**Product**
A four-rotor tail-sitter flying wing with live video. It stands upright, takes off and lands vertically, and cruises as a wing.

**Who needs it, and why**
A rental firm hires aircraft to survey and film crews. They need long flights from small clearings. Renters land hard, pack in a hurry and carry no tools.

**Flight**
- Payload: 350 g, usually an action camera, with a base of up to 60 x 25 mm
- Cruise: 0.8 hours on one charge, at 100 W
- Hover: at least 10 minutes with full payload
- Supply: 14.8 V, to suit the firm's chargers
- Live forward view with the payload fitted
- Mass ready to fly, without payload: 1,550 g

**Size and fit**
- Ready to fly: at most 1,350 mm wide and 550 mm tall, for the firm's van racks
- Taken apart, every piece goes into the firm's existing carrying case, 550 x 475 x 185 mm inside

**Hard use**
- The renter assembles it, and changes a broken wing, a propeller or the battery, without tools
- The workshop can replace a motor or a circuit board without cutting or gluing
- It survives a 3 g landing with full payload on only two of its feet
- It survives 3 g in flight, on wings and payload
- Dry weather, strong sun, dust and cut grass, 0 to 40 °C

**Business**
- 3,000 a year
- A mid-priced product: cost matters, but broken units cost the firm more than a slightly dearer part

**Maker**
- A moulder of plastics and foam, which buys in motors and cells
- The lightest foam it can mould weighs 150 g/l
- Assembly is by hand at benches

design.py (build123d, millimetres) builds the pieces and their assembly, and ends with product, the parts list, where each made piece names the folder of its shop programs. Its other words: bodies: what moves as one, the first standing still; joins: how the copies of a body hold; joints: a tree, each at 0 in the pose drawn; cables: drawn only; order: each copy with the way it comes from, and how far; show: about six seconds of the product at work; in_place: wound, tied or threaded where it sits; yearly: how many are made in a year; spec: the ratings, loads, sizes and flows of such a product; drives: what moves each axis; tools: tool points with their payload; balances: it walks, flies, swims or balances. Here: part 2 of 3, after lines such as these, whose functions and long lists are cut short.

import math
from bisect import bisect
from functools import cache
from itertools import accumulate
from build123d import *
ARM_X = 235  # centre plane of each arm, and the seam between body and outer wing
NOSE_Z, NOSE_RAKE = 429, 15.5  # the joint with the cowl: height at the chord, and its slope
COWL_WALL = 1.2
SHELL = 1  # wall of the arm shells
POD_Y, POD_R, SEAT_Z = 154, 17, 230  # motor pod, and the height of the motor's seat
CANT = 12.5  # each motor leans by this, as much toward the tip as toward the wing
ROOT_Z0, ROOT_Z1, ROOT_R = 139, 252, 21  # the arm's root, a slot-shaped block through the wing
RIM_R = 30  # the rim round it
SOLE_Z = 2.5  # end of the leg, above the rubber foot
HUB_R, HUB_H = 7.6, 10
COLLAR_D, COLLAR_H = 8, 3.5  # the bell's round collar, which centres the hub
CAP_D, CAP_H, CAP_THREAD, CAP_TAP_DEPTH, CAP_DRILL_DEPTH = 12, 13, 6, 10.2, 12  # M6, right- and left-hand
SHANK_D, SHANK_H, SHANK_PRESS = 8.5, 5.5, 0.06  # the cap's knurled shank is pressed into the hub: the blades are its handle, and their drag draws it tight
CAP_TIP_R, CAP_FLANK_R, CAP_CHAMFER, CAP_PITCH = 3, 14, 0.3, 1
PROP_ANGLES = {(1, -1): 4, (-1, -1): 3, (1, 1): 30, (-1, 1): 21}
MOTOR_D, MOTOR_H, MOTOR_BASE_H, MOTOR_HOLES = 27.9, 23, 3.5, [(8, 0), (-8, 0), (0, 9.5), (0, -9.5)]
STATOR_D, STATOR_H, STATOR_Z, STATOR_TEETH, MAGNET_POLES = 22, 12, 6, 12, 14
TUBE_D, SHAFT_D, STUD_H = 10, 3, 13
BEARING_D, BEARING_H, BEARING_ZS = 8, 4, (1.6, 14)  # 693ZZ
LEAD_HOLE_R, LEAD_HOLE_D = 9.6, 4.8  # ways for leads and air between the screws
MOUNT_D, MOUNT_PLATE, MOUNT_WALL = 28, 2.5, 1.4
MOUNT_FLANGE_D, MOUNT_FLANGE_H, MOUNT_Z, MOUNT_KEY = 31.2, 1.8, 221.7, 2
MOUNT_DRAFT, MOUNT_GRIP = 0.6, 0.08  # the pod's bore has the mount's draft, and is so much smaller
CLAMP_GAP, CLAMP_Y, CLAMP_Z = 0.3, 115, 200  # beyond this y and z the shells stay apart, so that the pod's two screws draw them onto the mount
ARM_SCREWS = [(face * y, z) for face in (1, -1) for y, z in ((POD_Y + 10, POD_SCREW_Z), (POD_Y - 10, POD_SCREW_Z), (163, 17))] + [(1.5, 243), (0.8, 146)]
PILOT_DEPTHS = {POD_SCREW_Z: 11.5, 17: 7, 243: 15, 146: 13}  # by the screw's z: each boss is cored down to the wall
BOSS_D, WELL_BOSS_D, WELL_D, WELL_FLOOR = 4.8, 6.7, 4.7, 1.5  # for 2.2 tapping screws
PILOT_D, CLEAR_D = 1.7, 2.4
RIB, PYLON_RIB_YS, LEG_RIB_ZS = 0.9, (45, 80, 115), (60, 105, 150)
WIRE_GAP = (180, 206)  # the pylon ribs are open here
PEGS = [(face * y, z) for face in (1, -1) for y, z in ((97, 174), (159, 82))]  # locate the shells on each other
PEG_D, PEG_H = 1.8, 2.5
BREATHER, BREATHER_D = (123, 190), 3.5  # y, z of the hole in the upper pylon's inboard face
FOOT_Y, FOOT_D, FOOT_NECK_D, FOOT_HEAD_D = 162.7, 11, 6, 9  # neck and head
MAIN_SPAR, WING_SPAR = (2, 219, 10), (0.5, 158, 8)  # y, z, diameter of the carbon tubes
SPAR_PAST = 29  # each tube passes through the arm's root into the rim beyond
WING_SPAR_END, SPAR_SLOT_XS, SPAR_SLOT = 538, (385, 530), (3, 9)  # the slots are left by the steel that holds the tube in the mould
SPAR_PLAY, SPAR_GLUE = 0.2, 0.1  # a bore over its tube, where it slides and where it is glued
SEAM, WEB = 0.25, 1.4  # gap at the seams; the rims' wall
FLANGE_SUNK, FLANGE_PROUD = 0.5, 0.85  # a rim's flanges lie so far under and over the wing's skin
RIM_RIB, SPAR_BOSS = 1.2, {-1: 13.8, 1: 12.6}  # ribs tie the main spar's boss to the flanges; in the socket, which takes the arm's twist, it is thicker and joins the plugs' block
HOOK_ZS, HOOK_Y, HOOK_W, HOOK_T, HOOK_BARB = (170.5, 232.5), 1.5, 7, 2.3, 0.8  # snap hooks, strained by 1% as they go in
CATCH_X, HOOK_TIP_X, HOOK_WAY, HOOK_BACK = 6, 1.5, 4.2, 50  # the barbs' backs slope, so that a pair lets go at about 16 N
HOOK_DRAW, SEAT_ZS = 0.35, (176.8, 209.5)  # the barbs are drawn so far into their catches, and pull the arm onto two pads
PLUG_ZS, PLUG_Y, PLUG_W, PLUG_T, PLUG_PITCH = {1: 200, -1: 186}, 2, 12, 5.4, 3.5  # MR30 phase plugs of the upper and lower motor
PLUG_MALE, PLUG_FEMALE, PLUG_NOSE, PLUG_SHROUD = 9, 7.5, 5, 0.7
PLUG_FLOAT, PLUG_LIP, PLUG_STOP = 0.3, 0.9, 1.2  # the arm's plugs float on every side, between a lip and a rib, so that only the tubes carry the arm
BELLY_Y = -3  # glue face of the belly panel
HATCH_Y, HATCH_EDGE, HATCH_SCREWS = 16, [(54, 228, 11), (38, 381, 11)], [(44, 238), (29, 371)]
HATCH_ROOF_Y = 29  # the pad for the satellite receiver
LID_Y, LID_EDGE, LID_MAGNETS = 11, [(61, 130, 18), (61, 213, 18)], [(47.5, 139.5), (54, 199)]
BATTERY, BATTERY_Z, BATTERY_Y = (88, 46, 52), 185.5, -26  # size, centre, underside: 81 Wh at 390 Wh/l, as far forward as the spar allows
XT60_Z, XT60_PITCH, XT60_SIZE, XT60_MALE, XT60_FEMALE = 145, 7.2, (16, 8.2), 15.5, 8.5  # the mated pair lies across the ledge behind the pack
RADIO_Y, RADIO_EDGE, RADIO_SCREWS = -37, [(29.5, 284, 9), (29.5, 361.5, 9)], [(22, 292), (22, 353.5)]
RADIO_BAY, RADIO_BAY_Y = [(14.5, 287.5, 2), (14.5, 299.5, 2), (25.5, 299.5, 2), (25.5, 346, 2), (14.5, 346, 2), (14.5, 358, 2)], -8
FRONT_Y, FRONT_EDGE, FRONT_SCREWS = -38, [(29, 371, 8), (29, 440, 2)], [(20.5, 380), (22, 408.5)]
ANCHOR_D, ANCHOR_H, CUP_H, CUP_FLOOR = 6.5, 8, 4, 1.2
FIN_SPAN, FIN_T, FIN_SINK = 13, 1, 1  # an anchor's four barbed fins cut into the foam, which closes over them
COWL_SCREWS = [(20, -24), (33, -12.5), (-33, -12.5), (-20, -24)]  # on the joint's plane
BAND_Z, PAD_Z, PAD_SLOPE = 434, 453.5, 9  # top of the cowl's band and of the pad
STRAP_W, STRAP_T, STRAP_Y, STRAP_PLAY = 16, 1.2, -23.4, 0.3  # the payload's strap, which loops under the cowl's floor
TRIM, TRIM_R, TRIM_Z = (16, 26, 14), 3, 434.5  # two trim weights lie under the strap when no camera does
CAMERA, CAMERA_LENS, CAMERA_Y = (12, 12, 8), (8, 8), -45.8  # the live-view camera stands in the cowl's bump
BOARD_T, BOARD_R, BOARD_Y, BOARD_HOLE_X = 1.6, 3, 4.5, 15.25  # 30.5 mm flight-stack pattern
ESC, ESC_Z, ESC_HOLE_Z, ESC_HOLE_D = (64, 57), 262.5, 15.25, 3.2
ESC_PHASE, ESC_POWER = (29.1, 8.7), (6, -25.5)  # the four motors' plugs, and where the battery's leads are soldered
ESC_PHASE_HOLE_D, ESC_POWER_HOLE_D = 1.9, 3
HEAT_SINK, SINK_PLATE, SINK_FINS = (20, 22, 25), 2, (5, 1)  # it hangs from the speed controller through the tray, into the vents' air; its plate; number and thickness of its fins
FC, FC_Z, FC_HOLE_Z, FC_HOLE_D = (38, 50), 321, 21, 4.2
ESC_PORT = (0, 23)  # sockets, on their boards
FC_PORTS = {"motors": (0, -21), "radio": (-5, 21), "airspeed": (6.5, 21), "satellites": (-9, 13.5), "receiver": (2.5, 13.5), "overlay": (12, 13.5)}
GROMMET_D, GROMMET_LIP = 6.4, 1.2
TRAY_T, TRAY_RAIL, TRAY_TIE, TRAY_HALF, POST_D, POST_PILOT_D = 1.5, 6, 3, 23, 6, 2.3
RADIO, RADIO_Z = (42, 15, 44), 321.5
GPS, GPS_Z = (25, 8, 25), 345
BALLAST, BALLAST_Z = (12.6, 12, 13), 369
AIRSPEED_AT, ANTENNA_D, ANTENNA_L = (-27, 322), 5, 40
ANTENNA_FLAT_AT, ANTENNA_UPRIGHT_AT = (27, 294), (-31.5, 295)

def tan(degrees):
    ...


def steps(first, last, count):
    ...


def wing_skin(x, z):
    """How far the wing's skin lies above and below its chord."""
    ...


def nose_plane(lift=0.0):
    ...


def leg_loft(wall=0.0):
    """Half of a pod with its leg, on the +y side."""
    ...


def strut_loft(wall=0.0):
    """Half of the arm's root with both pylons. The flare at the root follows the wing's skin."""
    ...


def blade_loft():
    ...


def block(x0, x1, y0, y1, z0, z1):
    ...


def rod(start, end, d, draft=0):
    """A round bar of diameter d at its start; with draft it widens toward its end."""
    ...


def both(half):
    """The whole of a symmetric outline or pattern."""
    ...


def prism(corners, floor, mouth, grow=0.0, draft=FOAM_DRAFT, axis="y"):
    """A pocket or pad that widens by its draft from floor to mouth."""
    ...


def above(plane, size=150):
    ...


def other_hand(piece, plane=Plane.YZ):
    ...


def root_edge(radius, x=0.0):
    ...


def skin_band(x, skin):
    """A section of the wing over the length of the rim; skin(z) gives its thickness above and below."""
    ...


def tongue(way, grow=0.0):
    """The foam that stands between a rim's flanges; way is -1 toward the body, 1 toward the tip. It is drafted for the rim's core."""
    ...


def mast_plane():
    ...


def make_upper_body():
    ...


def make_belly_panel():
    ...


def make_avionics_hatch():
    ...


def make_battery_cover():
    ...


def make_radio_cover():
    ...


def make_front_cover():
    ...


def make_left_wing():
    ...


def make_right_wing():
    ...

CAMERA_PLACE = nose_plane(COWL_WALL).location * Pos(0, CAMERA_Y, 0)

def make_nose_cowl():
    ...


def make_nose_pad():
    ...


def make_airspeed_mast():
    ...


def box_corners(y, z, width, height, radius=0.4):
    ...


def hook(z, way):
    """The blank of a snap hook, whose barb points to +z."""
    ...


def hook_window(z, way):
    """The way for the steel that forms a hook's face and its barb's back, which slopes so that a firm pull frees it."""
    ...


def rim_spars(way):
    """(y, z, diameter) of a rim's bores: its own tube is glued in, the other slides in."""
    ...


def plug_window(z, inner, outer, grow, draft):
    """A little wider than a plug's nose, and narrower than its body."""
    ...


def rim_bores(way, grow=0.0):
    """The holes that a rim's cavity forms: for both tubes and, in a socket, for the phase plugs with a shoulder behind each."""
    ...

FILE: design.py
def rim(way):
    """A C-shaped rim: -1 the body's socket, 1 the wing's root rib."""
    inside, end = way * (ROOT_R - 0.5), way * (RIM_R - 0.4)
    collar = Solid.make_loft([skin_band(x, lambda z: [t + FLANGE_PROUD - x * tan(0.7) for t in wing_skin(ARM_X + x, z)]) for x in (-RIM_R - 2, RIM_R + 2)], ruled=True)
    room = tongue(way) - prism(root_edge(ROOT_R + SEAM + WEB), -20, 20, draft=0)
    room -= rod((end, *MAIN_SPAR[:2]), (inside, *MAIN_SPAR[:2]), SPAR_BOSS[way], 1.5)
    room -= prism(box_corners(*MAIN_SPAR[:2], 40, RIM_RIB, 0.3), end - 0.3 * way, inside, 0, 1, "x")
    y, z, d = WING_SPAR
    half = d / 2 + 1.2
    room -= prism([(-15, z - half, 1), (y + half, z - half, half - 0.1), (y + half, z + half, half - 0.1), (-15, z + half, 1)], end, inside, 0, 1.5, "x")
    if way < 0:
        room -= prism(box_corners(PLUG_Y, sum(PLUG_ZS.values()) / 2, PLUG_T + 2.6, PLUG_ZS[1] - PLUG_ZS[-1] + PLUG_W + 2.6), end, inside, 0, 1, "x")
        room -= prism(box_corners(PLUG_Y, (PLUG_ZS[1] + MAIN_SPAR[1]) / 2, 2 * RIM_RIB, MAIN_SPAR[1] - PLUG_ZS[1], 0.3), end - 0.3 * way, inside, 0, 1, "x")
    hooks = [hook(z, way) for z in HOOK_ZS]
    with BuildPart() as part:
        add(prism(root_edge(RIM_R), -20, 20, draft=0))
        add(block(way * SEAM, way * 40, -20, 20, 100, 300), mode=Mode.INTERSECT)
        add(collar, mode=Mode.INTERSECT)
        add([prism(root_edge(ROOT_R + SEAM), -20, 20, draft=0), room], mode=Mode.SUBTRACT)
        add(hooks + [prism(box_corners(HOOK_Y, z, HOOK_W, 2.5), way * ROOT_R, way * (ROOT_R + 1), 0, 3, "x") for z in SEAT_ZS])
        add(rim_bores(way) + [hook_window(z, way) for z in HOOK_ZS], mode=Mode.SUBTRACT)
        add([rod((way * (ROOT_R + 1.2), y, z), (way * (ROOT_R - 3), y, z), d + 0.14, 12) for y, z, d in rim_spars(way)], mode=Mode.SUBTRACT)
    return part.part


@cache
def make_left_socket():
    return rim(-1)


def make_right_socket():
    return other_hand(make_left_socket())


@cache
def make_left_root_rib():
    return rim(1)


def make_right_root_rib():
    return other_hand(make_left_root_rib())


# ---------------------------------------------------------------- arms, about their centre plane


def lean(side, face):
    """The way in which a motor leans, in degrees from +x: side is the sign of its x, face that of its y."""
    return math.degrees(math.atan2(-face, side))


def mount_place(side, face, x=None):
    return Pos(side * ARM_X if x is None else x, face * POD_Y, MOUNT_Z) * Rot(0, 0, lean(side, face))


ON_MOUNT = Pos(0, 0, SEAT_Z - MOUNT_Z) * Rot(0, CANT, 0)


def pod_top(side, face):
    return above(Plane(mount_place(side, face, 0) * ON_MOUNT), 30)


@cache
def arm_bodies():
    """Half an arm's outside, and the room in it."""
    groove_top = MOUNT_Z + MOUNT_FLANGE_H + 0.05
    pod_room = leg_loft(SHELL) & block(-5, 30, 100, 200, 0, groove_top)
    return strut_loft().fuse(leg_loft(), leg_loft().mirror(Plane.XZ)), strut_loft(SHELL).fuse(pod_room, pod_room.mirror(Plane.XZ))


ARM_PLUG_BACK = ROOT_R - PLUG_LIP - PLUG_MALE


def plug_stop():
    """A Z-shaped rib of the outboard shell that backs both plugs, each on the side away from its wires."""
    middle, reach, out, t = sum(PLUG_ZS.values()) / 2, PLUG_ZS[1] - PLUG_ZS[-1] - 3, PLUG_T / 2 - 0.1, PLUG_STOP
    half = [(out - t, -reach), (out, -reach), (out, t / 2), (t - out, t / 2)]
    corners = [(PLUG_Y + way * y, middle + way * z, 0.45) for way in (1, -1) for y, z in half]
    return prism(corners, 0.1 - ARM_PLUG_BACK, ROOT_R - SHELL / 2, 0, 0.5, "x")


def clamp_gaps():
    return [block(-1, CLAMP_GAP, face * CLAMP_Y, face * (POD_Y + 2 * POD_R), CLAMP_Z, 260) for face in (1, -1)]


def pod_bore(face):
    return rod((0, face * POD_Y, MOUNT_Z + MOUNT_FLANGE_H), (0, face * POD_Y, 245), MOUNT_D - 2 * MOUNT_FLANGE_H * tan(MOUNT_DRAFT) - MOUNT_GRIP, -MOUNT_DRAFT)


def arm_fittings(outboard):
    """What stands in the room of a shell: bosses, sleeves, ribs and the shelves for the motor mounts."""
    far = ROOT_R + 3
    parts = [rod((0, y, z), (far, y, z), BOSS_D if outboard else WELL_BOSS_D, 0.6) for y, z in ARM_SCREWS]
    parts += [rod((0, y, z), (far, y, z), PEG_D + (2.1 if outboard else 0.6), 0.6) for y, z in PEGS]
    parts += [rod((0, y, z), (far, y, z), d + SPAR_PLAY + 2 * SHELL + 0.2, 0.5) for y, z, d in (MAIN_SPAR, WING_SPAR)]
    parts += [prism(box_corners(HOOK_Y, z, HOOK_W + 0.6 + 2 * SHELL, HOOK_WAY + 2.4), CATCH_X, far, 0, 0.6, "x") for z in HOOK_ZS]
    if not outboard:
        parts.append(prism(box_corners(PLUG_Y, sum(PLUG_ZS.values()) / 2, PLUG_T + 2.8, PLUG_ZS[1] - PLUG_ZS[-1] + PLUG_W + 2.8), ARM_PLUG_BACK + 1, far, 0, 0.6, "x"))
    for face in (1, -1):
        for y in PYLON_RIB_YS:
            parts += [prism(box_corners(face * y, (z0 + z1) / 2, RIB, z1 - z0, 0.3), 0.3, 12, 0, 0.6, "x") for z0, z1 in ((155, WIRE_GAP[0]), (WIRE_GAP[1], 230))]
        parts += [prism(box_corners(face * POD_Y, z, 40, RIB, 0.3), 0.3, 14, 0, 0.6, "x") for z in LEG_RIB_ZS]
        shelf = rod((0, face * POD_Y, MOUNT_Z - 1.4), (0, face * POD_Y, MOUNT_Z), 2 * POD_R + 1) - rod((0, face * POD_Y, MOUNT_Z - 2), (0, face * POD_Y, MOUNT_Z + 1), MOUNT_D - 1)
        parts += [shelf & block(0.3, far, -200, 200, 0, 300), block(MOUNT_D / 2 + 0.4, far, face * POD_Y - MOUNT_KEY / 2, face * POD_Y + MOUNT_KEY / 2, MOUNT_Z - 0.5, MOUNT_Z + 3)]
    return parts


@cache
def arm_shell(outboard):
    """One shell on the +x side of the parting. The inboard one has the screw wells and the phase plugs."""
    outside, room = arm_bodies()
    room = room.cut(*arm_fittings(outboard))
    far = ROOT_R + 3
    with BuildPart() as shell:
        add(outside)
        add(room, mode=Mode.SUBTRACT)
        for face in (1, -1):
            add([pod_top(1 if outboard else -1, face), pod_bore(face), rod((0, face * FOOT_Y, 0), (0, face * FOOT_Y, SOLE_Z + 3), FOOT_NECK_D)], mode=Mode.SUBTRACT)
        for y, z, d in (MAIN_SPAR, WING_SPAR):
            bore = d + SPAR_PLAY
            add([rod((far, y, z), (ROOT_R - 3, y, z), bore), rod((ROOT_R - 3, y, z), (-1, y, z), bore, 0.6), rod((ROOT_R - 0.6, y, z), (ROOT_R + 0.6, y, z), bore + 0.02, 45)], mode=Mode.SUBTRACT)
        add([prism(box_corners(HOOK_Y, z, HOOK_W + 0.6, HOOK_WAY), CATCH_X - 0.5, far, 0, 0.6, "x") for z in HOOK_ZS], mode=Mode.SUBTRACT)
        if outboard:
            add([rod((PILOT_DEPTHS[z], y, z), (-1, y, z), PILOT_D - 0.02 * PILOT_DEPTHS[z] + 0.06, 0.55) for y, z in ARM_SCREWS], mode=Mode.SUBTRACT)
            add([rod((PEG_H + 3, y, z), (-1, y, z), PEG_D + 0.1, 0.55) for y, z in PEGS], mode=Mode.SUBTRACT)
            add(clamp_gaps(), mode=Mode.SUBTRACT)
            add(plug_stop())
        else:
            add([rod((WELL_FLOOR, y, z), (far, y, z), WELL_D, 0.6) for y, z in ARM_SCREWS] + [rod((-1, y, z), (WELL_FLOOR + 1, y, z), CLEAR_D) for y, z in ARM_SCREWS], mode=Mode.SUBTRACT)
            add([prism(box_corners(PLUG_Y, z, PLUG_T, PLUG_W, 1), ROOT_R - PLUG_LIP, ARM_PLUG_BACK, PLUG_FLOAT, 0.5, "x") for z in PLUG_ZS.values()], mode=Mode.SUBTRACT)
            add([plug_window(z, ARM_PLUG_BACK, far, PLUG_FLOAT - 0.05, 0) for z in PLUG_ZS.values()], mode=Mode.SUBTRACT)
            add(rod((0, *BREATHER), (far, *BREATHER), BREATHER_D), mode=Mode.SUBTRACT)
            add([rod((0.5, y, z), (-PEG_H, y, z), PEG_D, -2) for y, z in PEGS])
    return shell.part


def make_left_outboard_shell():
    return arm_shell(True)


def make_left_inboard_shell():
    return other_hand(arm_shell(False))


def make_right_outboard_shell():
    return other_hand(arm_shell(True))


def make_right_inboard_shell():
    return arm_shell(False)


LEAD_HOLES = [(LEAD_HOLE_R * math.cos(a), LEAD_HOLE_R * math.sin(a)) for a in (math.radians(45 + 90 * k) for k in range(4))]


def make_motor_mount():
    """A cup whose top is canted; the notches in its flange take the shells' keys, whichever way it leans."""
    top = Plane(ON_MOUNT)
    hollow = rod((0, 0, -1), (0, 0, 15), MOUNT_D - 2 * MOUNT_WALL + 0.2, -MOUNT_DRAFT) - above(top.offset(-MOUNT_PLATE), 30)
    with BuildPart() as mount:
        with BuildSketch():
            Circle(MOUNT_FLANGE_D / 2)
            with PolarLocations(MOUNT_D / 2 + 2.2, 4, 45):
                Rectangle(4, MOUNT_KEY + 0.1, mode=Mode.SUBTRACT)
        extrude(amount=MOUNT_FLANGE_H)
        with BuildSketch():
            Circle(MOUNT_D / 2)
        extrude(amount=14, taper=MOUNT_DRAFT)
        split(bisect_by=top, keep=Keep.BOTTOM)
        add(hollow, mode=Mode.SUBTRACT)
        for places, d in ((MOTOR_HOLES, 3.6), (LEAD_HOLES, LEAD_HOLE_D + 0.2), ([(0, 0)], 7.5)):
            centres = [top.from_local_coords((x, y, -MOUNT_PLATE / 2)) for x, y in places]
            add([rod(c - (0, 0, 2.6), c + (0, 0, 2.6), d) for c in centres], mode=Mode.SUBTRACT)
    return mount.part


def make_foot():
    with BuildPart() as foot:
        with BuildSketch(Plane.XZ):
            top = SOLE_Z + SHELL
            Polygon((0, 0), (FOOT_D / 2, 0), (FOOT_D / 2, SOLE_Z), (FOOT_NECK_D / 2, SOLE_Z), (FOOT_NECK_D / 2, top), (FOOT_HEAD_D / 2, top), (FOOT_HEAD_D / 2, top + 1.8), (0, top + 1.8), align=None)
        revolve(axis=Axis.Z)
        fillet(foot.edges().filter_by(GeomType.CIRCLE).sort_by(Axis.Z)[0], 1)
    return foot.part


# ---------------------------------------------------------------- propellers and caps


@cache
def make_anticlockwise_propeller():
    with BuildPart() as propeller:
        with BuildSketch(Plane.YZ):
            Polygon((0, 0), (HUB_R - 0.1, 0), (HUB_R, HUB_H / 2), (HUB_R - 0.1, HUB_H), (0, HUB_H), align=None)
        revolve(axis=Axis.Z)
        with PolarLocations(0, 2):
            add(blade_loft())
        with BuildSketch(Plane.YZ):
            pilot, seat, step = COLLAR_D / 2 + 0.05, (SHANK_D - SHANK_PRESS) / 2, COLLAR_H + 0.4
            Polygon((0, 0), (pilot + 0.3, 0), (pilot, 0.3), (pilot, step), (seat, step), (seat, HUB_H - 0.3), (seat + 0.3, HUB_H), (0, HUB_H), align=None)
        revolve(axis=Axis.Z, mode=Mode.SUBTRACT)
    return propeller.part


def make_clockwise_propeller():
    return other_hand(make_anticlockwise_propeller(), Plane.XZ)


def cap_profile():
    """(r, z) of the end of the barrel, of the point where flank and tip meet, and of the tip."""
    inward = CAP_FLANK_R - CAP_D / 2
    rise = math.sqrt((CAP_FLANK_R - CAP_TIP_R) ** 2 - inward**2)
    barrel, reach = CAP_H - CAP_TIP_R - rise, CAP_FLANK_R / (CAP_FLANK_R - CAP_TIP_R)
    return (CAP_D / 2, barrel), (inward * reach - inward, barrel + rise * reach), (0, CAP_H)


def make_cap():
    barrel, meet, tip = cap_profile()
    with BuildPart() as cap:
        with BuildSketch(Plane.XZ):
            with BuildLine():
                Polyline(tip, (0, -SHANK_H), (SHANK_D / 2 - CAP_CHAMFER, -SHANK_H), (SHANK_D / 2, CAP_CHAMFER - SHANK_H), (SHANK_D / 2, 0), (CAP_D / 2 - CAP_CHAMFER, 0), (CAP_D / 2, CAP_CHAMFER), barrel)
                RadiusArc(barrel, meet, -CAP_FLANK_R)
                RadiusArc(meet, tip, -CAP_TIP_R)
            make_face()
        revolve(axis=Axis.Z)
        with Locations(Plane.XY.offset(-SHANK_H).rotated((180, 0, 0))):
            Hole(CAP_THREAD / 2, CAP_TAP_DEPTH)
            Hole((CAP_THREAD - CAP_PITCH) / 2, CAP_DRILL_DEPTH)
    return cap.part


# ---------------------------------------------------------------- small mouldings and boards


def make_anchor():
    """Pressed and glued into the foam, to take a 2.2 tapping screw. The screw clamps its cup or the cowl on the anchor's own face."""
    with BuildPart() as anchor:
        with BuildSketch(Plane.XZ):
            end = ANCHOR_D / 2 - ANCHOR_H * tan(1)
            Polygon((PILOT_D / 2, 0), (ANCHOR_D / 2, 0), (ANCHOR_D / 2, -FIN_SINK), (end, 0.5 - ANCHOR_H), (end - 0.5, -ANCHOR_H), (PILOT_D / 2, -ANCHOR_H), align=None)
        revolve(axis=Axis.Z)
        rows = ((-FIN_SINK, FIN_SPAN / 2, FIN_T + 0.14), (-ANCHOR_H / 2, FIN_SPAN / 2 - 0.3, FIN_T + 0.07), (1 - ANCHOR_H, ANCHOR_D / 2 + 0.3, FIN_T))
        fin = Solid.make_loft([Wire.make_polygon([(x, y, z) for x, y in ((2, -t / 2), (tip, -t / 2), (tip, t / 2), (2, t / 2))]) for z, tip, t in rows], ruled=True)
        with PolarLocations(0, 4):
            add(fin)
    return anchor.part


def make_screw_cup():
    """Glued into a foam cover, to carry the screw's head."""
    with BuildPart() as cup:
        with BuildSketch(Plane.XZ):
            Polygon((CLEAR_D / 2, 0), (ANCHOR_D / 2, 0), (ANCHOR_D / 2 + CUP_H * tan(1), CUP_H), (2.3, CUP_H), (2.25, CUP_FLOOR), (CLEAR_D / 2, CUP_FLOOR), align=None)
        revolve(axis=Axis.Z)
    return cup.part


ESC_POSTS = both([(BOARD_HOLE_X, ESC_Z + way * ESC_HOLE_Z) for way in (-1, 1)])
FC_POSTS = both([(BOARD_HOLE_X, FC_Z + way * FC_HOLE_Z) for way in (-1, 1)])
FLAT = Rot(0, 180, 0) * Rot(-90, 0, 0)  # lays a board flat in the bay: its y toward the nose, its top toward the hatch


def make_board_tray():
    """An open frame with the posts of both boards; its origin lies under the speed controller."""
    first, last = -ESC_HOLE_Z, FC_Z + FC_HOLE_Z - ESC_Z
    with BuildPart() as tray:
        with BuildSketch() as frame:
            with Locations(*[(side * BOARD_HOLE_X, (first + last) / 2) for side in (1, -1)]):
                SlotCenterToCenter(last - first, TRAY_RAIL + 2, rotation=90)
            for y, half, width in ((first, TRAY_HALF, TRAY_RAIL), (ESC_HOLE_Z, TRAY_HALF, TRAY_RAIL), (FC_Z - ESC_Z, BOARD_HOLE_X + 2, TRAY_TIE)):
                with Locations((0, y)):
                    SlotOverall(2 * half, width)
        extrude(amount=TRAY_T)
        for posts, height in ((ESC_POSTS, BOARD_Y - BELLY_Y), (FC_POSTS, BOARD_Y - BELLY_Y - GROMMET_LIP)):
            add([rod((x, z - ESC_Z, height), (x, z - ESC_Z, TRAY_T - 0.5), POST_D, 1) for x, z in posts])
            add([rod((x, z - ESC_Z, height + 1), (x, z - ESC_Z, -1), POST_PILOT_D - 0.12, 0.8) for x, z in posts], mode=Mode.SUBTRACT)
    return tray.part


def board(size, hole_y, hole_d):
    with BuildPart() as pcb:
        with BuildSketch():
            RectangleRounded(*size, BOARD_R)
            with GridLocations(2 * BOARD_HOLE_X, 2 * hole_y, 2, 2):
                Circle(hole_d / 2, mode=Mode.SUBTRACT)
        extrude(amount=BOARD_T)
    return pcb.part


def make_speed_controller():
    with BuildPart() as pcb:
        add(board(ESC, ESC_HOLE_Z, ESC_HOLE_D))
        with Locations((0, 0, BOARD_T)):
            with GridLocations(2 * ESC_PHASE[0], 2 * ESC_PHASE[1], 2, 2), GridLocations(0, PLUG_PITCH, 1, 3):
                Hole(ESC_PHASE_HOLE_D / 2)
            with Locations(*both([ESC_POWER])):
                Hole(ESC_POWER_HOLE_D / 2)
    return pcb.part


def make_flight_controller():
    return board(FC, FC_HOLE_Z, FC_HOLE_D)


# ---------------------------------------------------------------- bought parts

STANDING = (Align.CENTER, Align.CENTER, Align.MIN)


def ring(outer, inner, z0, z1):
    with BuildPart() as part:
        with BuildSketch(Plane.XY.offset(z0)):
            Circle(outer / 2)
            Circle(inner / 2, mode=Mode.SUBTRACT)
        extrude(amount=z1 - z0)
    return part.part


def make_main_spar():
    return ring(MAIN_SPAR[2], MAIN_SPAR[2] - 2, -ARM_X - SPAR_PAST, ARM_X + SPAR_PAST)


def make_wing_spar():
    return ring(WING_SPAR[2], WING_SPAR[2] - 2, ARM_X - SPAR_PAST, WING_SPAR_END)


def make_motor_base():
    with BuildPart() as base:
        Cylinder(MOTOR_D / 2 - 0.2, MOTOR_BASE_H, align=STANDING)
        Cylinder(TUBE_D / 2, BEARING_ZS[1] + BEARING_H, align=STANDING)
        with Locations(*MOTOR_HOLES):
            Cylinder(1.5, MOTOR_BASE_H, align=STANDING, mode=Mode.SUBTRACT)
        with Locations(*LEAD_HOLES):
            Cylinder(LEAD_HOLE_D / 2 + 0.2, MOTOR_BASE_H, align=STANDING, mode=Mode.SUBTRACT)
        with Locations((0, 0, MOTOR_BASE_H)), PolarLocations(MOTOR_D / 2, 4, 45):
            Box(5, 5.5, 3.6, mode=Mode.SUBTRACT)  # air inlets
        Cylinder(BEARING_D / 2 - 0.6, MOTOR_H, align=STANDING, mode=Mode.SUBTRACT)
        with Locations((0, 0, BEARING_ZS[0] + BEARING_H - 10), (0, 0, BEARING_ZS[1])):
            Cylinder(BEARING_D / 2, 10, align=STANDING, mode=Mode.SUBTRACT)
    return base.part


TOOTH_W, COIL_W, COIL_RS = 1.6, 3.2, (6.6, 9.8)


def make_motor_stator():
    with BuildPart() as stator:
        with BuildSketch(Plane.XY.offset(STATOR_Z)):
            Circle(STATOR_D / 2)
            Circle(STATOR_D / 2 - 1, mode=Mode.SUBTRACT)
            with PolarLocations(STATOR_D / 2, STATOR_TEETH, 180 / STATOR_TEETH):
                Rectangle(4, 1.3, mode=Mode.SUBTRACT)
            with PolarLocations(8, STATOR_TEETH):
                Rectangle(5, TOOTH_W)
            Circle(COIL_RS[0] - 0.2)
            Circle(TUBE_D / 2, mode=Mode.SUBTRACT)
        extrude(amount=STATOR_H)
    return stator.part


def make_motor_windings():
    with BuildPart() as coils:
        add(ring(2 * COIL_RS[0] + 2, 2 * COIL_RS[0], STATOR_Z - 1.9, STATOR_Z - 0.9))
        with Locations((0, 0, STATOR_Z + STATOR_H / 2)), PolarLocations(sum(COIL_RS) / 2, STATOR_TEETH):
            Box(COIL_RS[1] - COIL_RS[0], COIL_W, STATOR_H + 3)
            Box(COIL_RS[1] - COIL_RS[0], TOOTH_W, STATOR_H, mode=Mode.SUBTRACT)
    return coils.part


def make_motor_bell():
    bore, rim, roof = MOTOR_D / 2 - 0.8, MOTOR_BASE_H + 0.5, MOTOR_H - 2.5
    with BuildPart() as bell:
        with BuildSketch(Plane.XZ):
            Polygon((0, MOTOR_H), (0, roof + 1), (SHAFT_D / 2, roof + 1), (SHAFT_D / 2, BEARING_ZS[1] + BEARING_H), (2.1, BEARING_ZS[1] + BEARING_H), (2.6, roof), (9.5, roof), (bore, roof - 2.4), (bore, rim), (MOTOR_D / 2, rim),
                    (MOTOR_D / 2, roof - 1.8), (11, MOTOR_H - 1), (HUB_R, MOTOR_H - 0.6), (HUB_R, MOTOR_H), align=None)
        revolve(axis=Axis.Z)
        with BuildSketch(Plane.XY.offset(roof - 2.2)):
            with PolarLocations(10.4, 8):
                RectangleRounded(3.6, 4.2, 1.2)  # vents
        extrude(amount=5, mode=Mode.SUBTRACT)
        with BuildSketch(Plane.XY.offset(MOTOR_H)):
            Circle(COLLAR_D / 2)
        extrude(amount=COLLAR_H)
        with Locations((0, 0, MOTOR_H)):
            Cylinder(CAP_THREAD / 2, STUD_H, align=STANDING)
        chamfer(bell.edges().group_by(Axis.Z)[-1], 0.5)
    return bell.part


def make_motor_magnets():
    bore = MOTOR_D / 2 - 0.8
    with BuildPart() as magnets:
        with BuildSketch(Plane.XY.offset(STATOR_Z)):
            Circle(bore)
            Circle(bore - 0.5, mode=Mode.SUBTRACT)
            with PolarLocations(STATOR_D / 2 + 1, MAGNET_POLES):
                Rectangle(1.5, 4)
        extrude(amount=STATOR_H)
    return magnets.part


def make_motor_shaft():
    with BuildPart() as shaft:
        Cylinder(SHAFT_D / 2, MOTOR_H - 1.5, align=STANDING)
        add(ring(SHAFT_D + 1, 2.3, BEARING_ZS[0] - 1, BEARING_ZS[0] - 0.4), mode=Mode.SUBTRACT)
    return shaft.part


def make_motor_clip():
    with BuildPart() as clip:
        with BuildSketch(Plane.XY.offset(BEARING_ZS[0] - 1)):
            Circle(3)
            Circle(2.3 / 2, mode=Mode.SUBTRACT)
            Rectangle(4, 1.9, align=(Align.MIN, Align.CENTER), mode=Mode.SUBTRACT)
        extrude(amount=0.6)
    return clip.part


def make_motor_washer():
    return ring(4.4, SHAFT_D, BEARING_ZS[0] - 0.4, BEARING_ZS[0])


def make_bearing_outer():
    return ring(BEARING_D, 5, 0, BEARING_H)


def make_bearing_inner():
    return ring(4.9, SHAFT_D, 0, BEARING_H)


def plug(size, body, nose, pins, pin_d, male):
    """Half of a plug pair, mating along z at z = 0. The female's nose enters the male's shroud, round its pins."""
    width, thick = size
    with BuildPart() as part:
        with BuildSketch():
            RectangleRounded(width, thick, 1)
        extrude(amount=body if male else -body)
        with BuildSketch():
            RectangleRounded(width - 2 * PLUG_SHROUD, thick - 2 * PLUG_SHROUD, 0.6)
            with Locations((width / 2 - PLUG_SHROUD, thick / 2 - PLUG_SHROUD)):
                Rectangle(1.6, 1.6, rotation=45, mode=Mode.SUBTRACT)  # key
            with Locations(*[(x, 0) for x in pins]):
                Circle(pin_d / 2, mode=Mode.SUBTRACT)
        extrude(amount=nose, mode=Mode.SUBTRACT if male else Mode.ADD)
        if not male:
            chamfer(part.faces().sort_by(Axis.Z)[-1].outer_wire().edges(), 0.4)
    return part.part


def make_phase_plug(male):
    return plug((PLUG_W, PLUG_T), PLUG_MALE if male else PLUG_FEMALE, PLUG_NOSE, (-PLUG_PITCH, 0, PLUG_PITCH), 1.8, male)

def make_xt60(male):
    return plug(XT60_SIZE, XT60_MALE if male else XT60_FEMALE, 7.5, (-XT60_PITCH / 2, XT60_PITCH / 2), 3.5, male)


def brick(size, radius):
    """A block on y = 0, rounded at its upright edges."""
    with BuildPart() as part:
        Box(*size, align=(Align.CENTER, Align.MIN, Align.CENTER))
        fillet(part.edges().filter_by(Axis.Y), radius)
    return part.part


def make_battery():
    return brick(BATTERY, 3)


def make_battery_tape():
    return brick((20, 1, 50), 3)


def make_heat_sink():
    """Its plate lies under z = 0, against the speed controller, and its fins hang down."""
    (width, length, height), (count, thick) = HEAT_SINK, SINK_FINS
    with BuildPart() as sink:
        Box(width, length, SINK_PLATE, align=(Align.CENTER, Align.CENTER, Align.MAX))
        with Locations(*[(x, 0, 0) for x in steps((thick - width) / 2, (width - thick) / 2, count - 1)]):
            Box(thick, length, height, align=(Align.CENTER, Align.CENTER, Align.MAX))
    return sink.part


def make_radio():
    width, height, length = RADIO
    with BuildPart() as radio:
        Box(width, height, length, align=(Align.CENTER, Align.MAX, Align.CENTER))
        with Locations(*[(x, -height, 0) for x in steps(-18, 18, 9)]):
            Box(1.2, 4, length, align=(Align.CENTER, Align.MAX, Align.CENTER))  # fins, under the cover's slots
    return radio.part


def make_satellite_receiver():
    return brick(GPS, 2)


def make_ballast():
    with BuildPart() as ballast:
        add(brick(BALLAST, 2.5))
        add(rod((0, -1, 0), (0, BALLAST[1] + 1, 0), 3.5), mode=Mode.SUBTRACT)
    return ballast.part


def make_airspeed_sensor():
    with BuildPart() as sensor:
        add([block(-4.5, -2.9, 0, 17, -11, 11), block(-2.9, 4.5, 0, 14, -6, 7)])
        add([rod((1.5, y, 7), (1.5, y, 12), 2.2) for y in (4.5, 11)])  # pressure and static ports
    return sensor.part


def make_antenna():
    with BuildPart() as antenna:
        Cylinder(ANTENNA_D / 2, ANTENNA_L, align=STANDING)
        fillet(antenna.edges().filter_by(GeomType.CIRCLE), 1)
    return antenna.part


def make_camera():
    lens_d, lens_h = CAMERA_LENS
    with BuildPart() as camera:
        Box(*CAMERA, align=STANDING)
        fillet(camera.edges().filter_by(Axis.Z), 1.5)
        with Locations((0, 0, CAMERA[2])):
            Cylinder(lens_d / 2, lens_h, align=STANDING)
        chamfer(camera.edges().group_by(Axis.Z)[-1], 0.5)
        with Locations((0, 0, CAMERA[2] + lens_h)):
            Hole(lens_d / 2 - 1.5, 0.4)  # the glass
    return camera.part


def make_trim_weight():
    with BuildPart() as weight:
        Box(*TRIM, align=STANDING)
        fillet(weight.edges().filter_by(Axis.X), TRIM_R)
    return weight.part


def make_strap():
    """Drawn tight round the trim weights and the cowl's floor. Its spare length is wound on the loop"""
    front, rear, top = STRAP_Y - TRIM[1] / 2, STRAP_Y + TRIM[1] / 2, TRIM_Z + 2 * TRIM[2]
    inside = [(y, NOSE_Z + y * tan(NOSE_RAKE), 0.3) for y in (front, rear)] + [(y, top, TRIM_R) for y in (rear, front)]
    with BuildPart() as strap:
        add(prism(inside, -STRAP_W / 2, STRAP_W / 2, STRAP_T, 0, "x"))
        add(prism(inside, -STRAP_W, STRAP_W, 0, 0, "x"), mode=Mode.SUBTRACT)
    return strap.part


def make_grommet():
    with BuildPart() as grommet:
        with BuildSketch(Plane.XZ):
            top = 2 * GROMMET_LIP + BOARD_T
            Polygon((1.5, 0), (GROMMET_D / 2, 0), (GROMMET_D / 2, GROMMET_LIP), (FC_HOLE_D / 2, GROMMET_LIP), (FC_HOLE_D / 2, top - GROMMET_LIP), (GROMMET_D / 2, top - GROMMET_LIP), (GROMMET_D / 2, top), (1.5, top), align=None)
        revolve(axis=Axis.Z)
    return grommet.part


def make_magnet():
    with BuildPart() as magnet:
        Cylinder(3, 3, align=STANDING)
        chamfer(magnet.edges().filter_by(GeomType.CIRCLE), 0.2)
    return magnet.part


def make_tapping_screw(d, length):
    head, height = 1.9 * d, 0.83 * d
    with BuildPart() as screw:
        with BuildSketch(Plane.XZ):
            Polygon((0, -length), (0.1 * d, -length), (d / 2, 0.8 * d - length), (d / 2, 0), (head / 2, 0), (head / 2, 0.58 * height), (head / 3, height), (0, height), align=None)
        revolve(axis=Axis.Z)
        with Locations((0, 0, height)), PolarLocations(0, 2, angular_range=180):
            Box(0.55 * head, 0.22 * d, height, mode=Mode.SUBTRACT)
    return screw.part


def make_motor_screw():
    head, height = 5.7, 1.65
    with BuildPart() as screw:
        with BuildSketch(Plane.XZ):
            with BuildLine():
                Polyline((1.3, height), (0, height), (0, -6), (1.5, -6), (1.5, 0), (head / 2, 0), (head / 2, 0.3))
                RadiusArc((head / 2, 0.3), (1.3, height), -3)
            make_face()
        revolve(axis=Axis.Z)
        with BuildSketch(Plane.XY.offset(height)):
            RegularPolygon(1, 6, major_radius=False)
        extrude(amount=-1.1, mode=Mode.SUBTRACT)
    return screw.part


# ---------------------------------------------------------------- where the copies stand

SIDES = {1: "Left", -1: "Right"}  # the craft's own left is +x
ROTORS = {(1, -1): "lower left rotor", (-1, 1): "upper right rotor", (-1, -1): "lower right rotor", (1, 1): "upper left rotor"}  # the first two turn clockwise
CLOCKWISE, ANTICLOCKWISE = list(ROTORS)[:2], list(ROTORS)[2:]


def facing(at, way, x_dir=None):
    return Plane(origin=at, x_dir=x_dir, z_dir=way).location


def motor_place(rotor):
    return mount_place(*rotor) * ON_MOUNT


def rotor_place(rotor, z=0.0):
    return motor_place(rotor) * Rot(0, 0, PROP_ANGLES[rotor]) * Pos(0, 0, z)


def plug_place(side, face, x):
    return facing((side * (ARM_X - x), PLUG_Y, PLUG_ZS[face]), (side, 0, 0), (0, 0, 1))


def board_plug_place(side, face):
    return facing((side * ESC_PHASE[0], BOARD_Y + BOARD_T + PLUG_MALE, ESC_Z + face * ESC_PHASE[1]), (0, -1, 0), (0, 0, side))


COVER_SCREWS = [(x, ledge, z) for screws, ledge in ((HATCH_SCREWS, HATCH_Y), (RADIO_SCREWS, RADIO_Y), (FRONT_SCREWS, FRONT_Y)) for x, z in both(screws)]
ON_LEDGES = [facing(at, (0, math.copysign(1, at[1]), 0)) for at in COVER_SCREWS]
ON_NOSE = [nose_plane().location * Pos(x, y, 0) for x, y in COWL_SCREWS]
XT60_PLACE = facing(((XT60_FEMALE - XT60_MALE) / 2, LID_Y + XT60_SIZE[1] / 2, XT60_Z), (1, 0, 0), (0, 0, 1))
UP = (0, 1, 0)

if __name__ == "__main__":
    mount, foot, anchor, cup, cap = make_motor_mount(), make_foot(), make_anchor(), make_screw_cup(), make_cap()
    base, stator, windings, bell, magnets = make_motor_base(), make_motor_stator(), make_motor_windings(), make_motor_bell(), make_motor_magnets()
    shaft, clip, washer, outer_ring, inner_ring = make_motor_shaft(), make_motor_clip(), make_motor_washer(), make_bearing_outer(), make_bearing_inner()
    clockwise, anticlockwise, wing_spar = make_clockwise_propeller(), make_anticlockwise_propeller(), make_wing_spar()
    small_screw, board_screw, motor_screw = make_tapping_screw(2.2, 8), make_tapping_screw(2.9, 8), make_motor_screw()
    long_board_screw, male_plug, female_plug = make_tapping_screw(2.9, 10), make_phase_plug(True), make_phase_plug(False)
    magnet, grommet, ballast, antenna, trim = make_magnet(), make_grommet(), make_ballast(), make_antenna(), make_trim_weight()
    assembly = Compound(children=[
        Location() * make_upper_body(),  # Upper body-1
        Location() * make_belly_panel(),  # Belly panel-1
        Location() * make_avionics_hatch(),  # Avionics hatch-1
        Location() * make_battery_cover(),  # Battery cover-1
        Location() * make_radio_cover(),  # Radio cover-1
        Location() * make_front_cover(),  # Front cover-1
        Location() * make_nose_cowl(),  # Nose cowl-1
        Location() * make_nose_pad(),  # Nose pad-1
        mast_plane().location * make_airspeed_mast(),  # Airspeed mast-1
        Pos(ARM_X, *WING_SPAR[:2]) * make_left_wing(),  # Left wing-1
        Pos(-ARM_X, *WING_SPAR[:2]) * make_right_wing(),  # Right wing-1
        facing((0, *MAIN_SPAR[:2]), (1, 0, 0)) * make_main_spar(),  # Main spar-1
        *[facing((0, *WING_SPAR[:2]), (side, 0, 0)) * wing_spar for side in SIDES],  # Wing spar
        Pos(ARM_X, 0, 0) * make_left_socket(),  # Left socket-1
        Pos(-ARM_X, 0, 0) * make_right_socket(),  # Right socket-1
        Pos(ARM_X, 0, 0) * make_left_root_rib(),  # Left root rib-1
        Pos(-ARM_X, 0, 0) * make_right_root_rib(),  # Right root rib-1
        Pos(ARM_X, 0, 0) * make_left_outboard_shell(),  # Left outboard shell-1
        Pos(ARM_X, 0, 0) * make_left_inboard_shell(),  # Left inboard shell-1
        Pos(-ARM_X, 0, 0) * make_right_outboard_shell(),  # Right outboard shell-1
        Pos(-ARM_X, 0, 0) * make_right_inboard_shell(),  # Right inboard shell-1
        *[facing((side * (ARM_X - WELL_FLOOR), y, z), (-side, 0, 0)) * small_screw for side in SIDES for y, z in ARM_SCREWS],  # Arm screw
        *[Pos(side * ARM_X, face * FOOT_Y, 0) * foot for side, face in ROTORS],  # Foot
        *[plug_place(*rotor, ROOT_R - PLUG_LIP) * male_plug for rotor in ROTORS],  # Arm plug
        *[plug_place(*rotor, ROOT_R + SEAM) * female_plug for rotor in ROTORS],  # Body plug
        *[board_plug_place(*rotor) * male_plug for rotor in ROTORS],  # Board plug
        *[board_plug_place(*rotor) * female_plug for rotor in ROTORS],  # Harness plug
        *[mount_place(*rotor) * mount for rotor in ROTORS],  # Motor mount
        *[motor_place(rotor) * Pos(x, y, -MOUNT_PLATE) * Rot(180, 0, 0) * motor_screw for rotor in ROTORS for x, y in MOTOR_HOLES],  # Motor screw
        *[motor_place(rotor) * base for rotor in ROTORS],  # Motor base
        *[motor_place(rotor) * stator for rotor in ROTORS],  # Motor stator
        *[motor_place(rotor) * windings for rotor in ROTORS],  # Motor windings
        *[motor_place(rotor) * Pos(0, 0, z) * outer_ring for rotor in ROTORS for z in BEARING_ZS],  # Motor bearing outer ring
        *[rotor_place(rotor, z) * inner_ring for rotor in ROTORS for z in BEARING_ZS],  # Motor bearing inner ring
        *[rotor_place(rotor) * bell for rotor in ROTORS],  # Motor bell
        *[rotor_place(rotor) * magnets for rotor in ROTORS],  # Motor magnets
        *[rotor_place(rotor) * shaft for rotor in ROTORS],  # Motor shaft
        *[rotor_place(rotor) * washer for rotor in ROTORS],  # Motor washer
        *[rotor_place(rotor) * clip for rotor in ROTORS],  # Motor clip
        *[rotor_place(rotor, MOTOR_H) * clockwise for rotor in CLOCKWISE],  # Clockwise propeller
        *[rotor_place(rotor, MOTOR_H) * anticlockwise for rotor in ANTICLOCKWISE],  # Anticlockwise propeller
        *[rotor_place(rotor, MOTOR_H + HUB_H) * cap for rotor in CLOCKWISE],  # Black cap
        *[rotor_place(rotor, MOTOR_H + HUB_H) * cap for rotor in ANTICLOCKWISE],  # Silver cap
        *[place * Rot(0, 0, 45) * anchor for place in ON_LEDGES + ON_NOSE],  # Anchor
        *[place * cup for place in ON_LEDGES],  # Screw cup
        *[place * Pos(0, 0, CUP_FLOOR) * small_screw for place in ON_LEDGES],  # Cover screw
        *[place * Pos(0, 0, COWL_WALL / math.hypot(1, tan(NOSE_RAKE))) * small_screw for place in ON_NOSE],  # Cowl screw
        *[facing((x, LID_Y - 3, z), UP) * magnet for x, z in both(LID_MAGNETS)],  # Body magnet
        *[facing((x, LID_Y, z), UP) * magnet for x, z in both(LID_MAGNETS)],  # Cover magnet
        Pos(0, BELLY_Y, ESC_Z) * FLAT * make_board_tray(),  # Board tray-1
        Pos(0, BOARD_Y, ESC_Z) * FLAT * make_speed_controller(),  # Speed controller-1
        Pos(0, BOARD_Y, ESC_Z) * FLAT * make_heat_sink(),  # Heat sink-1
        Pos(0, BOARD_Y, FC_Z) * FLAT * make_flight_controller(),  # Flight controller-1
        *[facing((x, BOARD_Y - GROMMET_LIP, z), UP) * grommet for x, z in FC_POSTS],  # Grommet
        *[facing((x, BOARD_Y + BOARD_T, z), UP) * board_screw for x, z in ESC_POSTS],  # Board screw
        *[facing((x, BOARD_Y + BOARD_T + GROMMET_LIP, z), UP) * long_board_screw for x, z in FC_POSTS],  # Grommet screw
        Pos(0, BATTERY_Y, BATTERY_Z) * make_battery(),  # Battery-1
        Pos(0, BATTERY_Y - 1, BATTERY_Z) * make_battery_tape(),  # Battery tape-1
        XT60_PLACE * make_xt60(False),  # Battery plug-1
        XT60_PLACE * make_xt60(True),  # Power plug-1
        Pos(0, RADIO_BAY_Y, RADIO_Z) * make_radio(),  # Radio-1
        Pos(0, HATCH_ROOF_Y - GPS[1], GPS_Z) * make_satellite_receiver(),  # Satellite receiver-1
        Pos(AIRSPEED_AT[0], BELLY_Y, AIRSPEED_AT[1]) * make_airspeed_sensor(),  # Airspeed sensor-1
        Pos(ANTENNA_FLAT_AT[0], BELLY_Y + ANTENNA_D / 2, ANTENNA_FLAT_AT[1]) * antenna,  # Antenna-1
        facing((ANTENNA_UPRIGHT_AT[0], -30, ANTENNA_UPRIGHT_AT[1]), UP) * antenna,  # Antenna-2
        *[Pos(k * (BALLAST[0] + 0.6), BELLY_Y, BALLAST_Z) * ballast for k in (-1, 0, 1)],  # Ballast
        CAMERA_PLACE * make_camera(),  # Camera-1
        *[Pos(0, STRAP_Y, TRIM_Z + k * TRIM[2]) * trim for k in (0, 1)],  # Trim weight
        Location() * make_strap(),  # Payload strap-1
    ])


def copies(name, first, last=None):
    return [f"{name}-{n}" for n in range(first, (last or first) + 1)]


def cable(d, finish, *corners):
    """A cable along the corners, each rounded as widely as its two runs allow."""
    points = [Vector(corner) for corner in corners]
    runs = [b - a for a, b in zip(points, points[1:])]
    needs = [0] + [tan(a.get_angle(b) / 2) for a, b in zip(runs, runs[1:])] + [0]
    through = [(points[0], runs[0])]
    for k in range(1, len(runs)):
        radius = min(runs[k - 1].length / (needs[k - 1] + needs[k]), runs[k].length / (needs[k] + needs[k + 1]), 6 * d)
        through += [(points[k] - runs[k - 1].normalized() * radius * needs[k], runs[k - 1]), (points[k] + runs[k].normalized() * radius * needs[k], runs[k])]
    through.append((points[-1], runs[-1]))
    through = [spot for spot, after in zip(through, through[1:]) if (spot[0] - after[0]).length > 0.5] + through[-1:]
    return {"d": d, "finish": finish, "through": [["frame", [round(v, 2) for v in at], [round(v, 3) for v in way.normalized()]] for at, way in through]}


def on_board(z, place, y=BOARD_Y + BOARD_T):
    return -place[0], y, z + place[1]


def phase_wires(side, face):
    """From the motor down the pod and along the pylon to the arm's plug; from the body's plug over the spar to the speed controller."""
    wires = []
    hole = max(LEAD_HOLES, key=lambda h: -side * (motor_place((side, face)) * Pos(*h)).position.X)
    for k in (-1, 0, 1):
        z, lane, turn = PLUG_ZS[face] + k * PLUG_PITCH, k + 1.5 * face, math.radians(120 * k)
        coil, under = ((motor_place((side, face)) * Pos(hole[0] + 1.1 * math.cos(turn), hole[1] + 1.1 * math.sin(turn), h)).position for h in (STATOR_Z - 1.5, -10))
        x = side * (ARM_X - 3)
        wires.append(cable(PHASE_D, "black silicone", coil, under, (x - side * 2, under.Y, z), (x, face * (POD_Y - 30), z), (x, PLUG_Y, z), (side * (ARM_X - ARM_PLUG_BACK), PLUG_Y, z)))
        x, (inner, top, pin) = side * (72.2 + 2.1 * lane), board_plug_place(side, face).position + (0, PLUG_FEMALE, k * PLUG_PITCH)
        down, over = inner + side * 11.5, top + 6.3
        wires.append(cable(PHASE_D, "black silicone", (side * (ARM_X - ROOT_R - SEAM - PLUG_FEMALE), PLUG_Y, z), (side * 150, PLUG_Y, z), (side * 110, 4.6, z), (x, 4.6, z), (x, 8.8, 216), (x, 8.8, pin),
                           (down, 3, pin), (down, over, pin), (inner, over, pin), (inner, top, pin)))
    return wires


def power_leads(way, finish):
    """Both pairs of leads lie loose across the pack's top, so that the mated plugs lift out into the hands."""
    top, end, back, lane = BATTERY_Y + BATTERY[1], XT60_Z - way * XT60_PITCH / 2, (XT60_MALE + XT60_FEMALE) / 2, 26 + 2.2 * way
    over, y = top + 0.1 + POWER_D / 2, XT60_PLACE.position.Y
    x, board, z = on_board(ESC_Z, (-way * ESC_POWER[0], ESC_POWER[1]))
    return [cable(POWER_D, finish, (-lane, top, 206), (-lane, over, 196), (-lane, over, 160), (-lane, y + 2, end), (-back, y, end)),
            cable(POWER_D, finish, (x, board, z), (x, over, z), (x, over, 203), (lane, over, 178), (lane, over, 160), (lane, y + 2, end), (back, y, end))]


def arch(d, finish, start, height, *rest):
    return cable(d, finish, start, (start[0], height, start[2]), *rest)


PHASE_D, POWER_D, LEAD_D, COAX_D = 1.8, 3.6, 2, 1.2  # 18 and 14 AWG silicone wire, signal bundles, antenna leads
ESC_SOCKET, FC_SOCKETS = on_board(ESC_Z, ESC_PORT), {name: on_board(FC_Z, at) for name, at in FC_PORTS.items()}
RADIO_FRONT, HOLE_Z, RADIO_MID = RADIO_Z + RADIO[2] / 2, 354.5, RADIO_BAY_Y - RADIO[1] / 2
SENSOR_X, SENSOR_Z = AIRSPEED_AT
MOTOR, BEARING = "brushless outrunner motor 2212, 980 KV, 14.8 V 18 A, M6 stud, left-hand on the clockwise pair and right-hand on the other", ["Motor bearing outer ring", "Motor bearing inner ring"]
EPP, SLATE, BLADE = "#83827f plastic", "#3b4050 plastic", "#55554a plastic"


def made(name, material, finish):
    return {"folder": name.lower().replace(" ", "_"), "material": material, "finish": finish}


def bought(name, material, finish, grams, **more):
    return {"bought": name, "material": material, "finish": finish, "grams": grams, **more}


def turning(n):
    return [f"Motor {part}-{n}" for part in ("bell", "magnets", "shaft", "washer", "clip")] + copies(BEARING[1], 2 * n - 1, 2 * n)


def whole_motor(n):
    return [f"Motor {part}-{n}" for part in ("base", "stator", "windings")] + copies(BEARING[0], 2 * n - 1, 2 * n) + turning(n)


def put(names, way=None, travel=30):
    return {"put": names, **({"from": [round(v, 5) for v in way], "travel": travel} if way else {})}


NUMBER = {rotor: n for n, rotor in enumerate(ROTORS, 1)}
AXIS = {rotor: list(Plane(motor_place(rotor)).z_dir) for rotor in ROTORS}
PROPELLER = dict(zip(ROTORS, copies("Clockwise propeller", 1, 2) + copies("Anticlockwise propeller", 1, 2)))
CAP = dict(zip(ROTORS, copies("Black cap", 1, 2) + copies("Silver cap", 1, 2)))
COVERS = {"Avionics hatch-1": ("Upper body-1", 1), "Radio cover-1": ("Belly panel-1", 5), "Front cover-1": ("Belly panel-1", 9)}  # what each is screwed to, and its first screw
DOWN, NOSEWARD = (0, -1, 0), list(nose_plane().z_dir)


def on_side(name, side):
    return [f"{name}-{n}" for rotor, n in NUMBER.items() if rotor[0] == side]


def cover_steps(cover, way, *more):
    first = COVERS[cover][1]
    return [{"group": cover[:-2], "steps": [put([cover]), put(copies("Screw cup", first, first + 3), way), *more]}, put(["@" + cover[:-2]], way, 50), put(copies("Cover screw", first, first + 3), way)]


def arm_steps(side):
    hand, first, inward, outward = SIDES[side], 1 if side > 0 else len(ARM_SCREWS) + 1, (-side, 0, 0), (side, 0, 0)
    motors = [{"group": f"motor {n}", "steps": [put([f"Motor mount-{n}"]), put(whole_motor(n), AXIS[rotor]), put(copies("Motor screw", 4 * n - 3, 4 * n), [-v for v in AXIS[rotor]], 20)]} for rotor, n in NUMBER.items() if rotor[0] == side]
    return [{"group": f"{hand} arm", "steps": [put([f"{hand} inboard shell-1"]), *[step for motor in motors for step in (motor, put(["@" + motor["group"]], outward, 50))], put(on_side("Arm plug", side), outward),
                                               put(on_side("Foot", side), outward), put([f"{hand} outboard shell-1"], outward, 50), put(copies("Arm screw", first, first + len(ARM_SCREWS) - 1), inward)]},
            put([f"@{hand} arm"], outward, 80),
            {"group": f"{hand} outer wing", "steps": [put([f"Wing spar-{1 if side > 0 else 2}"]), put([f"{hand} wing-1"], outward, 340), put([f"{hand} root rib-1"], inward, 70)]}, put([f"@{hand} outer wing"], outward, 80)]


def socket_steps(side):
    hand = SIDES[side]
    return [{"group": f"{hand} socket", "steps": [put([f"{hand} socket-1"]), put(on_side("Body plug", side), (side, 0, 0))]}, put([f"@{hand} socket"], (side, 0, 0), 70)]


def propeller_steps(rotor):
    name = f"propeller {NUMBER[rotor]}"
    return [{"group": name, "steps": [put([PROPELLER[rotor]]), put([CAP[rotor]], AXIS[rotor])]}, put(["@" + name], AXIS[rotor])]


product = {
    "name": "Four-rotor tail-sitter FPV flying wing",
    "yearly": 3000,
    "pieces": {
        **{name: made(name, "foam", EPP) for name in ("Upper body", "Belly panel", "Avionics hatch", "Battery cover", "Radio cover", "Front cover", "Nose pad", "Left wing", "Right wing")},
        **{name: made(name, "ASA", SLATE) for name in ("Nose cowl", "Airspeed mast", *(f"{hand} {part}" for hand in SIDES.values() for part in ("socket", "root rib", "outboard shell", "inboard shell")))},
        **{name: made(name, "ABS", "black plastic") for name in ("Anchor", "Screw cup")},
        "Board tray": made("Board tray", "PC-ABS", "black plastic"),
        "Motor mount": made("Motor mount", "PA6-GF30", SLATE),
        "Foot": made("Foot", "rubber EPDM", "black rubber"),
        "Clockwise propeller": made("Clockwise propeller", "PA6-GF30", BLADE),
        "Anticlockwise propeller": made("Anticlockwise propeller", "PA6-GF30", BLADE),
        # The black caps and their studs have left-hand threads, so that every propeller's drag screws it on; both hands are listed alike, and both motors as one
        **{name: {**made(name, "aluminium 6061-T6", finish), "threads": [{"male": False, "d": CAP_THREAD, "pitch": CAP_PITCH, "from": [0, 0, -SHANK_H], "to": [0, 0, CAP_TAP_DEPTH - SHANK_H]}]} for name, finish in (("Black cap", "black anodised"), ("Silver cap", "aluminium"))},
        "Speed controller": made("Speed controller", "FR4", "black plastic"),
        "Flight controller": made("Flight controller", "FR4", "black plastic"),
        "Main spar": bought("roll-wrapped carbon fibre tube 10 x 8 with 45 degree plies, 528 long", "carbon fibre", "black plastic", 23),  # it carries the arms' twist: 90 N m/rad each, with the foam
        "Wing spar": bought("carbon fibre tube 8 x 6, 332 long", "carbon fibre", "black plastic", 11),
        "Motor base": bought(MOTOR, "aluminium 7075", "aluminium", 5.5, threads=[{"male": False, "d": 3, "pitch": 0.5, "from": [x, y, 0], "to": [x, y, MOTOR_BASE_H]} for x, y in MOTOR_HOLES]),
        "Motor stator": bought(MOTOR, "silicon steel", "steel", 15),
        "Motor windings": bought(MOTOR, "copper", "copper", 9.5),
        "Motor bell": bought(MOTOR, "aluminium and steel", "aluminium", 10, threads=[{"male": True, "d": CAP_THREAD, "pitch": CAP_PITCH, "from": [0, 0, MOTOR_H + COLLAR_H], "to": [0, 0, MOTOR_H + STUD_H]}]),
        "Motor magnets": bought(MOTOR, "neodymium on steel", "steel", 10),
        "Motor shaft": bought(MOTOR, "hardened steel", "steel", 1.2),
        "Motor washer": bought(MOTOR, "brass", "brass", 0.03),
        "Motor clip": bought(MOTOR, "spring steel", "blackened steel", 0.1),
        BEARING[0]: bought(MOTOR, "bearing steel", "steel", 0.55),
        BEARING[1]: bought(MOTOR, "bearing steel", "steel", 0.3),
        "Motor screw": {"bought": "ISO7380 M3x6", "finish": "blackened steel"},
        **{name: {"bought": "TAPPING 2.2x8", "finish": "blackened steel"} for name in ("Arm screw", "Cover screw", "Cowl screw")},
        "Board screw": {"bought": "TAPPING 2.9x8"},
        "Grommet screw": {"bought": "TAPPING 2.9x10"},
        "Body magnet": {"bought": "MAGNET 6x3"},
        "Cover magnet": {"bought": "MAGNET 6x3"},
        "Grommet": bought("M3 damping grommet for flight controllers, 6.4 x 4", "silicone", "black rubber", 0.1),
        **{name: bought(f"{kind}, 500 V 15 A, 30 A peak", "nylon and brass", "yellow plastic", 1.2) for name, kind in (
            ("Arm plug", "MR30-M three-pin plug"), ("Body plug", "MR30-F three-pin socket"), ("Board plug", "MR30PB-M three-pin plug for boards"), ("Harness plug", "MR30-F three-pin socket"))},
        "Power plug": bought("XT60-M plug, 500 V 30 A, 60 A peak", "nylon and brass", "yellow plastic", 3.5),
        "Battery plug": bought("XT60-F socket on the battery's leads, 500 V 30 A, 60 A peak", "nylon and brass", "yellow plastic", 3.5),
        "Battery": bought("lithium polymer battery pack 4S 14.8 V 5500 mAh 15C, with balancing and protection board and thermistor", "lithium polymer cells", "#20242c plastic", 416),
        "Battery tape": bought("self-adhesive hook-and-loop tape 20 x 50", "nylon", "black plastic", 1),
        "Heat sink": bought("extruded aluminium heat sink 20 x 22 x 25 with five fins", "aluminium", "black anodised", 9),
        "Radio": bought("2.4 GHz control, data and video air unit, 7 to 18 V 4 W", "aluminium", "black anodised", 42),
        "Antenna": bought("2.4 GHz sleeve dipole antenna 5 x 40", "brass and plastic", "black plastic", 2),
        "Satellite receiver": bought("GNSS receiver with compass, 25 x 25 x 8, 5 V 0.3 W", "ceramic and FR4", "#c9b79c plastic", 12),
        "Airspeed sensor": bought("differential pressure sensor module MS4525DO, 5 V 0.02 W", "plastic and FR4", "#6d6a80 plastic", 4),
        "Camera": bought("nano FPV camera 12 x 12 x 16, 5 V 0.6 W", "plastic and glass", "black plastic", 2),
        "Payload strap": bought("hook-and-loop strap 16 x 250", "nylon", "black fabric", 2.5, flexible=True),
        "Trim weight": bought("coated lead trim weight, 65 g", "lead", "black paint", 65),
        "Ballast": bought("self-adhesive coated lead trim weight, 18 g", "lead", "white paint", 18),
    },
    "bodies": {"frame": ["Upper body-1"], **{name: [*turning(NUMBER[rotor]), PROPELLER[rotor], CAP[rotor]] for rotor, name in ROTORS.items()}},
    "joints": [{"name": name, "type": "hinge", "on": "frame", "moves": name, "at": list(motor_place(rotor).position), "axis": AXIS[rotor]} for rotor, name in ROTORS.items()],
    # 0.0097 N m/A at 12 A lasting and 18 A peak, and 10,000 rpm on 14.8 V. Hovering with the payload takes 5.3 N and 0.09 N m of each rotor; its peak gives 9.5 N.
    "drives": [{"joint": name, "by": [f"Motor stator-{NUMBER[rotor]}", f"Motor bell-{NUMBER[rotor]}"], "rated": 0.116, "peak": 0.17, "speed": 60000, "brake": False} for rotor, name in ROTORS.items()],
    # The payload stands on the pad, up to 80 x 28 at its base and clear of the live-view camera, under the strap in the trim weights' place.
    "tools": [{"on": "Nose pad-1", "at": [0, STRAP_Y, PAD_Z], "payload_kg": 0.35}],
    # It balances by thrust alone. The centre of mass lies at z = 240 with the trim weights, and at 244 with a 150 g camera in their place; the neutral point is at 228 for the wing, 237 with the body.
    # The reflex holds the nose up with 0.2 N m at 17 m/s. With all 350 g, and the weights behind the pack, the centre is at 258, and the lower rotors push 1.6 N more than the upper, of 3.3 N.
    "balances": True,
